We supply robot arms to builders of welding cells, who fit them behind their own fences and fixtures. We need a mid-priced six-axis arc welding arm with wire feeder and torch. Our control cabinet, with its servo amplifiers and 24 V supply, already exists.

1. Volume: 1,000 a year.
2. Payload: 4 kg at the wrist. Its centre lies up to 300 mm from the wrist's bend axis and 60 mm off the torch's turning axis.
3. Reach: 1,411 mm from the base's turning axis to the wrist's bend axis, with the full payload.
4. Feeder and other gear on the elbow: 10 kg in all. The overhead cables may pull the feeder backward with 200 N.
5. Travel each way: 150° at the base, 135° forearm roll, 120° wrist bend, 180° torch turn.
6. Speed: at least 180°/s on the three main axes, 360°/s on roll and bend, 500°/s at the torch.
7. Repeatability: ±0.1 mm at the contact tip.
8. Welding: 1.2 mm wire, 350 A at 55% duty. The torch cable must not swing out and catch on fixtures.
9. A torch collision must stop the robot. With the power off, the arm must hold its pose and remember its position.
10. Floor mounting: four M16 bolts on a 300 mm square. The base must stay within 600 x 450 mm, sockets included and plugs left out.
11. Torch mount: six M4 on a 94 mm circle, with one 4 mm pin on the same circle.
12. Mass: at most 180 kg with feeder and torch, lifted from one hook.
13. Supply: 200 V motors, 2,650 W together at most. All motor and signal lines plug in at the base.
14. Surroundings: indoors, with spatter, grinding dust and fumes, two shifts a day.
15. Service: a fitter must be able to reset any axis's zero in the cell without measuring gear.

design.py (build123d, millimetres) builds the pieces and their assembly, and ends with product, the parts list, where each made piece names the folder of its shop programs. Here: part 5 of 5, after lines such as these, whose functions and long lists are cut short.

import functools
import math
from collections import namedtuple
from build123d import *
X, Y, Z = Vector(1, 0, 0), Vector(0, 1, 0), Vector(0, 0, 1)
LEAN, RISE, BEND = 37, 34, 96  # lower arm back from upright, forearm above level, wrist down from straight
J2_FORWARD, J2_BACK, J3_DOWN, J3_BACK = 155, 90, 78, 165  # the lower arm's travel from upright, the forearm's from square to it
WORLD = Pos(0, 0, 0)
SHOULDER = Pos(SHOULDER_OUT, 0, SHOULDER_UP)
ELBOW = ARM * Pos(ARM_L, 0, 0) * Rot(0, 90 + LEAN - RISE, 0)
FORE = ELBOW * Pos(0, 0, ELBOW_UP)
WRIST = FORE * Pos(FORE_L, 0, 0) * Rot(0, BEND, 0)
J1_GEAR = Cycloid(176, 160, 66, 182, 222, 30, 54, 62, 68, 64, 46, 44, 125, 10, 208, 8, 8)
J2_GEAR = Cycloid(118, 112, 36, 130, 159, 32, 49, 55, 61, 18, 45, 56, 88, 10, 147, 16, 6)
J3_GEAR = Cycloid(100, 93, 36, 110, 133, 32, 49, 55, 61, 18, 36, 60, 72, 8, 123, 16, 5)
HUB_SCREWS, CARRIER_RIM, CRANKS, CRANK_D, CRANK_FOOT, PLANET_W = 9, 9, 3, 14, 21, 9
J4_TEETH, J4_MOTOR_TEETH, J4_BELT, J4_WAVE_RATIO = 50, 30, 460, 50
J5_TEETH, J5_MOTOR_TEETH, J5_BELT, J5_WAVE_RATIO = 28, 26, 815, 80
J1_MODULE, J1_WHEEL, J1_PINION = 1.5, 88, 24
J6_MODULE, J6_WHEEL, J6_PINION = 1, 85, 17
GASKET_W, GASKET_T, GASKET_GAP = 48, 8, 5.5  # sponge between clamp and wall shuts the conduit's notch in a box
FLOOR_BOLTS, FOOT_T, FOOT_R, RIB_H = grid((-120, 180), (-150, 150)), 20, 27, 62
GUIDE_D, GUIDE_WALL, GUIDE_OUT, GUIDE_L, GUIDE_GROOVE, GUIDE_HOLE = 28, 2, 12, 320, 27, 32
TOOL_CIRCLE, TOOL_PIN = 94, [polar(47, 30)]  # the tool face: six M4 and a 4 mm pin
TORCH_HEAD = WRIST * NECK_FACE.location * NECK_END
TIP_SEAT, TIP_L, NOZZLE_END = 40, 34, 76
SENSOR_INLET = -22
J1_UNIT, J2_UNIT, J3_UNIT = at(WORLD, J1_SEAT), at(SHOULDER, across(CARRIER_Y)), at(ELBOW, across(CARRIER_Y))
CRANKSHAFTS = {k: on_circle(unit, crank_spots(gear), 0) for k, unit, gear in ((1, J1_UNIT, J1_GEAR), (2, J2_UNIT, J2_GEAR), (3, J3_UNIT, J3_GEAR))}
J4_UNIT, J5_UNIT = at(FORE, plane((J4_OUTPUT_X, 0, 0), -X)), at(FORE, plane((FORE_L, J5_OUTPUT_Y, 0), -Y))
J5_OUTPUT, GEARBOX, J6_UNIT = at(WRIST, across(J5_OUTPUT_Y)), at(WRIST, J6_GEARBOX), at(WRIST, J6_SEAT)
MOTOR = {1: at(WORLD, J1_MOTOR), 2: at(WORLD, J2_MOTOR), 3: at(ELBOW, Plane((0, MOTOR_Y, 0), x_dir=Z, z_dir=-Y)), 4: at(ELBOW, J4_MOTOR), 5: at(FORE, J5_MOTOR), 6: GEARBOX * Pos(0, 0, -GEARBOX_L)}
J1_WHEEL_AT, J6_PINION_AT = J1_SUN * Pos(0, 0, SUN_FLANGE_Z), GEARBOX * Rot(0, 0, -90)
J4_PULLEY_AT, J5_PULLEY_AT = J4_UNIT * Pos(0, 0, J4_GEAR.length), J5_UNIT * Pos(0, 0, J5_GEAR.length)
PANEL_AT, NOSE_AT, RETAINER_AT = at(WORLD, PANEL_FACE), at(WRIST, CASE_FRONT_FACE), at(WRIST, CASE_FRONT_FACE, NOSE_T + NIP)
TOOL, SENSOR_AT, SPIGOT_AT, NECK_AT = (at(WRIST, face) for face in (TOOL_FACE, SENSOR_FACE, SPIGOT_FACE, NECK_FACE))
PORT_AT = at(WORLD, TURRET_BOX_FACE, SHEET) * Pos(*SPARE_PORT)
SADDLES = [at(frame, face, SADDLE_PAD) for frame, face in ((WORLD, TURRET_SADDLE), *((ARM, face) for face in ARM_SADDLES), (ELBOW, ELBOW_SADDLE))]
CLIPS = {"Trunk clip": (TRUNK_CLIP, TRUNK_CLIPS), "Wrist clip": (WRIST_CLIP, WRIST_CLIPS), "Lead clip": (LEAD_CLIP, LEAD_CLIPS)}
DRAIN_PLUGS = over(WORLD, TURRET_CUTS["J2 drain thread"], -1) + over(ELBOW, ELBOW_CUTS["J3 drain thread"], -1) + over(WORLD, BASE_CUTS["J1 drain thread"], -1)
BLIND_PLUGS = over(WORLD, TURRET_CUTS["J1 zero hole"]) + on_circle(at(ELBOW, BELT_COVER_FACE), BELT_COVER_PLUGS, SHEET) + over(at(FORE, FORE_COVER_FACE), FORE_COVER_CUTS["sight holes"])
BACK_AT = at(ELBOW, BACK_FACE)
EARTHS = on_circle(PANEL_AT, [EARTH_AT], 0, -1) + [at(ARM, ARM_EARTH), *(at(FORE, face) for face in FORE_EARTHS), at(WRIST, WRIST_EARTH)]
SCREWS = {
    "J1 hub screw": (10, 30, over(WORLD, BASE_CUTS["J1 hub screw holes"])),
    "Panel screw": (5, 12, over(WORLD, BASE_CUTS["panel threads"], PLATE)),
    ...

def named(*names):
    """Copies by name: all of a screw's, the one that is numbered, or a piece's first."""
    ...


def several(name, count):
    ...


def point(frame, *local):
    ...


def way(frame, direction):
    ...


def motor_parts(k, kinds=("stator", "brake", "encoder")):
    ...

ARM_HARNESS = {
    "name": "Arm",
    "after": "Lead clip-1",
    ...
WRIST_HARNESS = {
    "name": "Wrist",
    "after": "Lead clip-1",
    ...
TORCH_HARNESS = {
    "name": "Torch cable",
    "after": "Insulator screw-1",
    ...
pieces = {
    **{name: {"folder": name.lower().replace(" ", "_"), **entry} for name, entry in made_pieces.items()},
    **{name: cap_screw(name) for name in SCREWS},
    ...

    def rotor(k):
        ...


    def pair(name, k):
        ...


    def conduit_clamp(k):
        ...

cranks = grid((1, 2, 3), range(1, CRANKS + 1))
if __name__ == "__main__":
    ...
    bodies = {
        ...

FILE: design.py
        "elbow": named(
            "Elbow housing", "Port plug-2", "J3 reducer carrier", "J3 hub screw", *motor_parts(3), "J3 motor screw", "Elbow box cover", "Elbow box screw", *conduit_clamp(4),
            "Wrist clip-1", "Wrist clip screw-1", "Lead cover-2", "Gland-2", "Gland nut-2", "Elbow cover screw", "J4 reducer housing", "J4 reducer screw", *motor_parts(4), "J4 motor screw",
            "J4 motor plate", "J4 plate screw", "J4 belt", "Belt cover", "Belt cover screw", "Feeder bracket", "Bracket screw", "Feeder insulator", "Wire feeder", "Feeder screw",
            "J3 carrier ring", "J3 motor ring", "Drain plug-2", "Back cover", "Torch guide", "Back cover screw", "Grommet-1", *several("Lead grommet", 2), "Guide grommet", "Conduit gasket-2", "Blind plug-2", "Blind plug-3",
        ),
        "forearm": named(
            "Forearm", "J4 reducer output", "J4 output screw", "J4 cable tube", "J5 reducer housing", "J5 reducer screw", *motor_parts(5), "J5 motor screw", "Motor plate",
            "J5 plate screw", "J5 belt", "Wrist clip-2", "Wrist clip screw-2", "Lead clip-1", "Lead clip screw-1", "Lead clip-3", "Lead clip screw-3", "Forearm cover", "Forearm cover screw",
            "Mouth cover", "Mouth cover screw", "Mouth bush", "Mouth bush screw", "Blind plug-4", "Blind plug-5", "Earth washer-3", "Earth screw-3", "Earth washer-4", "Earth screw-4",
        ),

        "wrist": named(
            "Wrist housing", "J5 reducer output", "J5 output screw", "J5 cable tube", *motor_parts(6), "J6 motor screw", "J6 gearbox housing", "Gearbox screw", "J6 seal", "Wrist nose", *several("Nose pin", 2),
            "Nose screw", "J6 bearing outer ring", "Bearing retainer", "Long retainer screw", "Short retainer screw", "Lead clip-2", "Lead clip screw-2", "Wrist cover", "Wrist cover screw",
            "Flange seal", "Nose ring", *several("Wrist plug", 2), "Earth washer-5", "Earth screw-5",
        ),
        "torch": named(
            "Tool flange", "J6 wheel", "J6 bearing inner ring", "Flange screw", "Tool pin", "Torch insulator", "Insulator screw", "Shock sensor", "Sensor screw",
            "Neck spigot", "Neck nut", "Gas ring", "Torch neck", "Neck sleeve", "Neck liner", "Tip holder", "Contact tip", "Nozzle bush", "Gas nozzle",
            "Sensor pin", "Neck pin", "Neck collar", "Nozzle bush shell",
        ),
        "J1 centre gear": named("J1 centre gear", "J1 wheel", "J1 wheel screw", "Centre bearing inner ring"),
        "J1 rotor": named(rotor(1), "J1 pinion", "Pinion washer", "J1 pinion screw"),
        "J2 rotor": named(rotor(2), "J2 input gear", "Input gear screw-1"),
        "J3 rotor": named(rotor(3), "J3 input gear", "Input gear screw-2"),
        "J4 input": named("J4 wave generator", "J4 pulley", "J4 pulley screw"),
        "J4 rotor": named(rotor(4), "J4 motor pulley", "Pulley set screw-1"),
        "J5 input": named("J5 wave generator", "J5 pulley", "J5 pulley screw"),
        "J5 rotor": named(rotor(5), "J5 motor pulley", "Pulley set screw-2"),
        "J6 pinion": named("J6 gearbox output", "J6 pinion", "Pinion pin"),
        "J6 rotor": named(rotor(6), "J6 gearbox sun"),
        **{f"J{k} crank {n}": [f"J{k} crankshaft-{n}"] for k, n in cranks},
    }

    def hinge(name, on, moves, frame, axis=Z, travel=None):
        return {"name": name, "type": "hinge", "on": on, "moves": moves, "at": point(frame), "axis": way(frame, axis), **({"range": travel} if travel else {})}

    def spinner(name, on, frame, axis=Z):
        return hinge(name, on, name, frame, axis)

    # J5 goes 135 each side of straight.
    joints = [
        hinge("J1", "base", "turret", J1_UNIT, Z, [-170, 170]),
        hinge("J2", "turret", "lower arm", SHOULDER, Y, [LEAN - J2_BACK, LEAN + J2_FORWARD]),
        hinge("J3", "lower arm", "elbow", ELBOW, Y, [RISE - LEAN - J3_BACK, RISE - LEAN + J3_DOWN]),
        hinge("J4", "elbow", "forearm", J4_UNIT, -Z, [-155, 155]),
        hinge("J5", "forearm", "wrist", J5_UNIT, -Z, [-135 - BEND, 135 - BEND]),
        hinge("J6", "wrist", "torch", J6_UNIT, Z, [-205, 205]),
        *(spinner(f"J{k} crank {n}", {1: "base", 2: "turret", 3: "elbow"}[k], CRANKSHAFTS[k][n - 1]) for k, n in cranks),
        spinner("J1 centre gear", "turret", J1_WHEEL_AT),
        spinner("J1 rotor", "turret", MOTOR[1], -Z),
        spinner("J2 rotor", "turret", MOTOR[2]),
        spinner("J3 rotor", "elbow", MOTOR[3]),
        spinner("J4 input", "elbow", J4_PULLEY_AT, -Z),
        spinner("J4 rotor", "elbow", MOTOR[4]),
        spinner("J5 input", "forearm", J5_PULLEY_AT, -Z),
        spinner("J5 rotor", "forearm", MOTOR[5], -Z),
        spinner("J6 pinion", "wrist", GEARBOX),
        spinner("J6 rotor", "wrist", MOTOR[6]),
    ]

    def couple(follows, drive, ratio, follower, driver, **more):
        return {"follows": follows, "drive": drive, "ratio": ratio, "between": named(follower, driver), **more}

    couples = [
        *(couple(f"J{k} crank {n}", f"J{k}", {1: J1_GEAR.pins, 2: -J2_GEAR.pins, 3: J3_GEAR.pins}[k], f"J{k} crankshaft-{n}", f"J{k} reducer case", unit=True) for k, n in cranks),
        couple("J1 centre gear", "J1", -J1_GEAR.pins * J1_GEAR.planet / J1_GEAR.sun - 1, "J1 centre gear", "J1 reducer carrier", unit=True),
        couple("J1 rotor", "J1 centre gear", -J1_WHEEL / J1_PINION, "J1 pinion", "J1 wheel"),
        couple("J2 rotor", "J2 crank 1", -J2_GEAR.planet / J2_GEAR.sun, "J2 input gear", "J2 crankshaft", unit=True),
        couple("J3 rotor", "J3 crank 1", -J3_GEAR.planet / J3_GEAR.sun, "J3 input gear", "J3 crankshaft", unit=True),
        couple("J4 input", "J4", -J4_WAVE_RATIO, "J4 wave generator", "J4 reducer output", unit=True),
        couple("J4 rotor", "J4 input", J4_TEETH / J4_MOTOR_TEETH, "J4 motor pulley", "J4 pulley", belt="J4 belt-1"),
        couple("J5 input", "J5", -J5_WAVE_RATIO, "J5 wave generator", "J5 reducer output", unit=True),
        couple("J5 rotor", "J5 input", J5_TEETH / J5_MOTOR_TEETH, "J5 motor pulley", "J5 pulley", belt="J5 belt-1"),
        couple("J6 pinion", "J6", -J6_WHEEL / J6_PINION, "J6 pinion", "J6 wheel"),
        couple("J6 rotor", "J6 pinion", 10, "J6 gearbox sun", "J6 gearbox output", unit=True),
    ]

    # Rated and peak N m after the gearing (120, 140, 120, 83, 86 and 50 to 1, at 70 to 80%, or the reducer's limit), degrees a second
    # J2: its motor's 534. For the same life its reducer bears 412 at 15 turns a minute, and 573 at 5
    # J4: (0.48 x 50 / 30, less 0.3 that its reducer takes unloaded) x 50. J5's motor gives 29, its reducer bears 22
    RATINGS = {1: (228, 680, 210), 2: (534, 1029, 210), 3: (229, 612, 210), 4: (24.7, 80, 420), 5: (22, 43, 420), 6: (12.8, 38, 600)}
    drives = [{"joint": f"J{k}", "by": motor_parts(k, ["stator", "rotor"]), "rated": rated, "peak": peak, "speed": speed, "brake": True} for k, (rated, peak, speed) in RATINGS.items()]

    def step(names, frame=None, direction=Z, travel=60, **more):
        names = [names] if isinstance(names, str) else names
        copies = names if names[0].startswith("@") else named(*names)
        return {"put": copies, **({"from": way(frame, direction), "travel": travel} if frame is not None else {}), **more}

    def drive_in(name, sunk=0):
        """Screws of one name, or one of them, each along its own axis."""
        kind, _, number = name.partition("-")
        _, length, places = SCREWS[kind]
        return step(name, places[int(number or 1) - 1], Z, length + sunk + 10)

    def group(name, *steps):
        return {"group": name, "steps": list(steps)}

    def whole_motor(k):
        return step([*motor_parts(k), rotor(k)])

    def geared_motor(k):
        """A shoulder or elbow motor takes its input gear, and goes into the reducer."""
        built = group(f"J{k} motor", whole_motor(k), step(f"J{k} input gear", MOTOR[k]), drive_in(f"Input gear screw-{k - 1}"))
        return [built, step(f"J{k} motor ring", MOTOR[k], -Z), step(f"@J{k} motor", MOTOR[k], -Z, 120), drive_in(f"J{k} motor screw"), step(f"Drain plug-{k - 1}", DRAIN_PLUGS[k - 2], Z, 20)]

    def belted_motor(k):
        """A wrist motor takes its plate and pulley; the plate slides until the belt is taut."""
        built = group(
            f"J{k} motor", whole_motor(k), step("J4 motor plate" if k == 4 else "Motor plate", MOTOR[k]), drive_in(f"J{k} motor screw"),
            step(f"J{k} motor pulley", MOTOR[k]), step(f"Pulley set screw-{k - 3}", MOTOR[k], X),
        )
        # The belt is endless, and is laid over its pulleys before any lead passes through it
        return [built, step(f"@J{k} motor", MOTOR[k], Z, 160), step(f"J{k} belt", in_place="wound"), drive_in(f"J{k} plate screw")]

    def cycloid_unit(k, frame):
        parts = [f"J{k} reducer carrier", f"J{k} reducer case", *several(f"J{k} crankshaft", CRANKS)]
        return [step(f"J{k} carrier ring", frame), step(parts, frame), drive_in(f"J{k} hub screw"), step(f"J{k} O-ring-1", frame)]

    def wave_unit(k, frame):
        parts = [f"J{k} reducer housing", f"J{k} reducer output", f"J{k} wave generator"]
        return group(f"J{k} reducer", step(parts), step(f"J{k} pulley", frame), drive_in(f"J{k} pulley screw"))

    def clip(name, k):
        return [step(f"{name}-{k}", CLIPS[name][1][k - 1], Z, 15), drive_in(f"{name} screw-{k}")]

    def earth(k):
        return [step(f"Earth washer-{k}", EARTHS[k - 1], Z, 15), drive_in(f"Earth screw-{k}")]

    def lead_cover(k):
        built = group(f"lead cover {k}", step(f"Lead cover-{k}"), step(f"Gland-{k}", WORLD, Y), step(f"Gland nut-{k}", WORLD, -Y))
        return [built, step(f"@lead cover {k}", WORLD, Y)]

    def saddle(k):
        """It lies open on the casting before the harness comes."""
        return [step(f"Conduit saddle-{k}", WORLD, -Y), step(pair("Saddle screw", k), WORLD, -Y)]

    def against_wall(copy, k, by):
        """Into the open box, and then along the harness's way toward the notch."""
        inward = [by * v for v in way(SADDLES[k - 1], -X if k == 1 else X)]
        return step(copy, path=[inward, [0, -60, 0]])

    def saddle_pad(k):
        """It is drawn down on the laid harness while the cover is still off."""
        return [step(f"Saddle pad-{k}", WORLD, -Y), step(pair("Clamp screw", k), WORLD, -Y)]

    order = [
        step("Base"),  # on an open stand, where its underside can be reached
        step("Drain plug-3", DRAIN_PLUGS[2], Z, 20), step(["J1 tube ring", "J1 carrier ring"], WORLD, Z, 130), step("J1 cable tube", WORLD, Z, 130),
        group(
            "turret",
            step(["J1 reducer carrier", "J1 reducer case", "J1 centre gear", *several("J1 crankshaft", CRANKS)]), step("J1 O-ring-1", WORLD), step("J1 wheel", WORLD), drive_in("J1 wheel screw"),
            step(["Centre bearing inner ring", "Centre bearing outer ring"], WORLD), step("Turret", WORLD, Z, 80), drive_in("J1 case screw"),
        ),
        step("@turret", WORLD, Z, 140), drive_in("J1 hub screw"), step("J1 seal", WORLD), step("J1 tube liner", WORLD, Z, 140), step(several("Grease plug", 2), WORLD), step("J1 motor ring", WORLD),
        group("J1 motor", whole_motor(1), step("J1 pinion", MOTOR[1]), step("Pinion washer", MOTOR[1]), drive_in("J1 pinion screw")),
        step("@J1 motor", WORLD, Z, 200), drive_in("J1 motor screw"),
        *cycloid_unit(2, J2_UNIT),
        step("Arm buffer-4", WORLD), step("Lower arm", J2_UNIT), drive_in("J2 case screw", 120), *geared_motor(2),
        group(
            "elbow",
            step("Elbow housing"), step("Port plug-2", WORLD, -Y, 20), *cycloid_unit(3, J3_UNIT), *geared_motor(3),
            wave_unit(4, J4_UNIT), step("@J4 reducer", FORE, X, 80), drive_in("J4 reducer screw"), *belted_motor(4), step("Belt cover", FORE, X), drive_in("Belt cover screw"),
        ),
        step(several("Arm buffer", 3), WORLD, Y, 30),
        step("@elbow", WORLD, Y, 160), drive_in("J3 case screw", 120), step(["Grease plug-3", "Grease plug-4"], WORLD, -Y),
        step("J4 cable tube", FORE, X, 120), step("Forearm", FORE, X), drive_in("J4 output screw"),
        wave_unit(5, J5_UNIT), step("@J5 reducer", J5_UNIT), drive_in("J5 reducer screw"), *belted_motor(5),
        step("J5 cable tube", WORLD, Y), step("Wrist housing", WORLD, Y), drive_in("J5 output screw"), *clip("Lead clip", 2), step("J6 seal", WRIST, X),
        group(
            "J6 motor",
            step(["J6 gearbox housing", "J6 gearbox output", "J6 gearbox sun"]), step([*motor_parts(6), rotor(6)], GEARBOX, -Z), drive_in("J6 motor screw"),
            step("J6 pinion", GEARBOX), step("Pinion pin", J6_PINION_AT, X),
        ),
        step("@J6 motor", path=[way(WRIST, X * -24), way(WRIST, Y * 70)]), drive_in("Gearbox screw"),
        group(
            "nose",
            step("Wrist nose"), step(several("Nose pin", 2), TOOL), step(["J6 bearing inner ring", "J6 bearing outer ring"], TOOL), step("Bearing retainer", TOOL), drive_in("Short retainer screw"),
            step("Flange seal", TOOL), step("J6 wheel", TOOL, -Z), step("Nose ring", TOOL, -Z),
        ),
        step("@nose", TOOL), drive_in("Nose screw"), drive_in("Long retainer screw"), step("Tool flange", TOOL), drive_in("Flange screw"), step("Tool pin", TOOL),
        step(several("Wrist plug", 2), WRIST, -Y),
        group("back cover", step("Back cover"), step(["Grommet-1", *several("Lead grommet", 2), "Guide grommet"], BACK_AT), step("Torch guide", BACK_AT, -Z)),
        step("@back cover", BACK_AT, Z, GUIDE_L), drive_in("Back cover screw"),
        step("Feeder bracket", ELBOW, -X), drive_in("Bracket screw"), step("Feeder insulator", ELBOW), step("Wire feeder", ELBOW), drive_in("Feeder screw"),
        step(several("Standoff", 4), WORLD), step("Battery board", WORLD), drive_in("Board screw", 40),
        *lead_cover(1), drive_in("Horn cover screw"), *lead_cover(2), drive_in("Elbow cover screw"),
        against_wall("Conduit gasket-1", 1, 4), against_wall("Conduit gasket-2", 4, 4), *saddle(1), *saddle(2), *saddle(3), *saddle(4),
        against_wall("Conduit insert-1", 1, GASKET_T), step(["Conduit insert-2", "Conduit insert-3"], WORLD, -Y), against_wall("Conduit insert-4", 4, GASKET_T),
        *earth(2), *earth(3), *earth(4), *earth(5),
        *clip("Trunk clip", 1), *clip("Trunk clip", 2), *clip("Wrist clip", 1), *clip("Wrist clip", 2), *clip("Lead clip", 3), *clip("Lead clip", 1),
        *saddle_pad(1), *saddle_pad(2), *saddle_pad(3), *saddle_pad(4),
        group(
            "panel",
            step("Connector panel"), step(["Power socket", "Signal socket", "Gas inlet"], PANEL_AT), drive_in("Socket screw"),
            step("Port nut", PANEL_AT, -Z), *earth(1),
        ),
        step("@panel", PANEL_AT), drive_in("Panel screw"), drive_in("Earth bolt"),
        step("Bottom cover", WORLD, -Z, 20), drive_in("Bottom cover screw"),
        group("mouth cover", step("Mouth cover"), step("Mouth bush", FORE, X), drive_in("Mouth bush screw")), step("@mouth cover", FORE, X), drive_in("Mouth cover screw"),
        group("box cover", step("Turret box cover"), step("Port plug", PORT_AT), step("Port nut-2", PORT_AT, -Z)), step("@box cover", PORT_AT),
        *(step(name, WORLD, -Y) for name in ("Arm cover", "Elbow box cover", "Forearm cover")),
        *(drive_in(name) for name in ("Turret box screw", "Arm cover screw", "Elbow box screw", "Pad screw", "Forearm cover screw")),
        *(step(f"Blind plug-{k}", place, Z, 10) for k, place in enumerate(BLIND_PLUGS, 1)),
        step("Wrist cover", WORLD, Y), drive_in("Wrist cover screw"), step("Motor hood", WORLD, Z, 130), drive_in("Hood screw"),
        step("Battery lid", WORLD), drive_in("Lid screw"), step("Base buffer", WORLD),
        step("Torch insulator", TOOL), drive_in("Insulator screw"), step("Sensor pin", TOOL), step("Shock sensor", TOOL), drive_in("Sensor screw"),
        group(
            "neck",
            step("Torch neck"), step("Neck spigot", TOOL, -Z), step("Neck collar", along="Torch neck-1"), step("Neck nut", along="Torch neck-1"),
            step("Neck sleeve", in_place="threaded"),  # slid on until it lies under the collar's lip
            step("Neck pin", TOOL, -Z), step("Gas ring", TOOL, -Z), step("Tip holder", TORCH_HEAD),
            step("Contact tip", TORCH_HEAD), step(["Nozzle bush", "Nozzle bush shell"], TORCH_HEAD, Z, 90), step("Gas nozzle", TORCH_HEAD, Z, 80), step("Neck liner", in_place="threaded"),
        ),
        step("@neck", TOOL),
        *(step(f"{name}-{k}", path=[[0, 0, 50], [x / 2, y / 2, 0]]) for k, (x, y) in enumerate(FLOOR_BOLTS, 1) for name in ("Floor washer", "Floor bolt")),
    ]

    def pose(angles, seconds, **more):
        return {"move": {f"J{k + 1}": angle for k, angle in enumerate(angles)}, "seconds": seconds, **more}

    SEAM = [(-11, 44, 11, -16, -29, 85), (-10, 55, -3, -10, -37, 39), (0, 54, -1, 0, -40, 0), (10, 55, -3, 10, -37, -39), (11, 44, 11, 16, -29, -85), (13, 32, 23, 14, -20, -121)]
    show = [
        pose((-70, 28, 8, 0, -20, 60), 0.9), pose((-17, 30, 14, -14, -10, 115), 0.7), pose((-13, 32, 23, -14, -20, 121), 0.4),
        *(pose(angles, 0.5, steady=True) for angles in SEAM),
        pose((17, 30, 14, 14, -10, -115), 0.4), pose((0,) * 6, 0.9),
    ]

    product = {
        "name": "Six-axis through-arm arc welding robot",
        "yearly": 1000,
        "pieces": pieces,
        "bodies": bodies,
        "joins": [
            ["Torch neck-1", "Neck spigot-1", "solder"],  # silver solder, by torch
            ["Torch guide-1", "Guide grommet-1", "snap"], ["J1 tube liner-1", "J1 cable tube-1", "press"], ["Flange seal-1", "Bearing retainer-1", "press"], ["Neck pin-1", "Neck spigot-1", "press"],
            ["Sensor pin-1", "Torch insulator-1", "press"], *([grommet, "Back cover-1", "snap"] for grommet in ["Grommet-1", *several("Lead grommet", 2), "Guide grommet-1"]),
            *([pin, "Wrist nose-1", "press"] for pin in several("Nose pin", 2)),
            *([f"Blind plug-{k}", copy, "press"] for k, copy in enumerate(named("Turret", "Belt cover", "Belt cover", "Forearm cover", "Forearm cover"), 1)),
            ["J1 seal-1", "Turret-1", "press"], ["J6 seal-1", "Wrist housing-1", "press"], ["Pinion pin-1", "J6 pinion-1", "press"],
        ],
        "joints": joints,
        "couples": couples,
        "drives": drives,
        "tools": [{"on": "Tool flange-1", "at": point(TOOL), "payload_kg": 4}],
        "harnesses": [ARM_HARNESS, WRIST_HARNESS, TORCH_HARNESS],
        "order": order,
        "show": show,
        "stands": False,
        "mounted": named("Base"),
        "part_of": "welding cell, bolted to its floor plate",
        "spec": {
            "grams": 160000,  # the arm's 154 kg, the feeder's 4, and about 2 of bracket, shock sensor and torch
            "volts": 200,
            "watts": 2650,
            "mates": [["Base-1", "holes 300"], ["Tool flange-1", f"PCD {TOOL_CIRCLE}"]],
            "loads": [{"on": "Tool flange-1", "newtons": 40}, {"on": "Elbow housing-1", "newtons": 100}, {"on": "Wire feeder-1", "newtons": 200, "way": way(ELBOW, -X)}],
            "flows": [{"of": "shielding gas", "bar": 0.3, "in": point(SENSOR_AT, 0, 0, SENSOR_INLET + 3), "out": point(TORCH_HEAD, 5, 0, NOZZLE_END - 3)}],
        },
    }
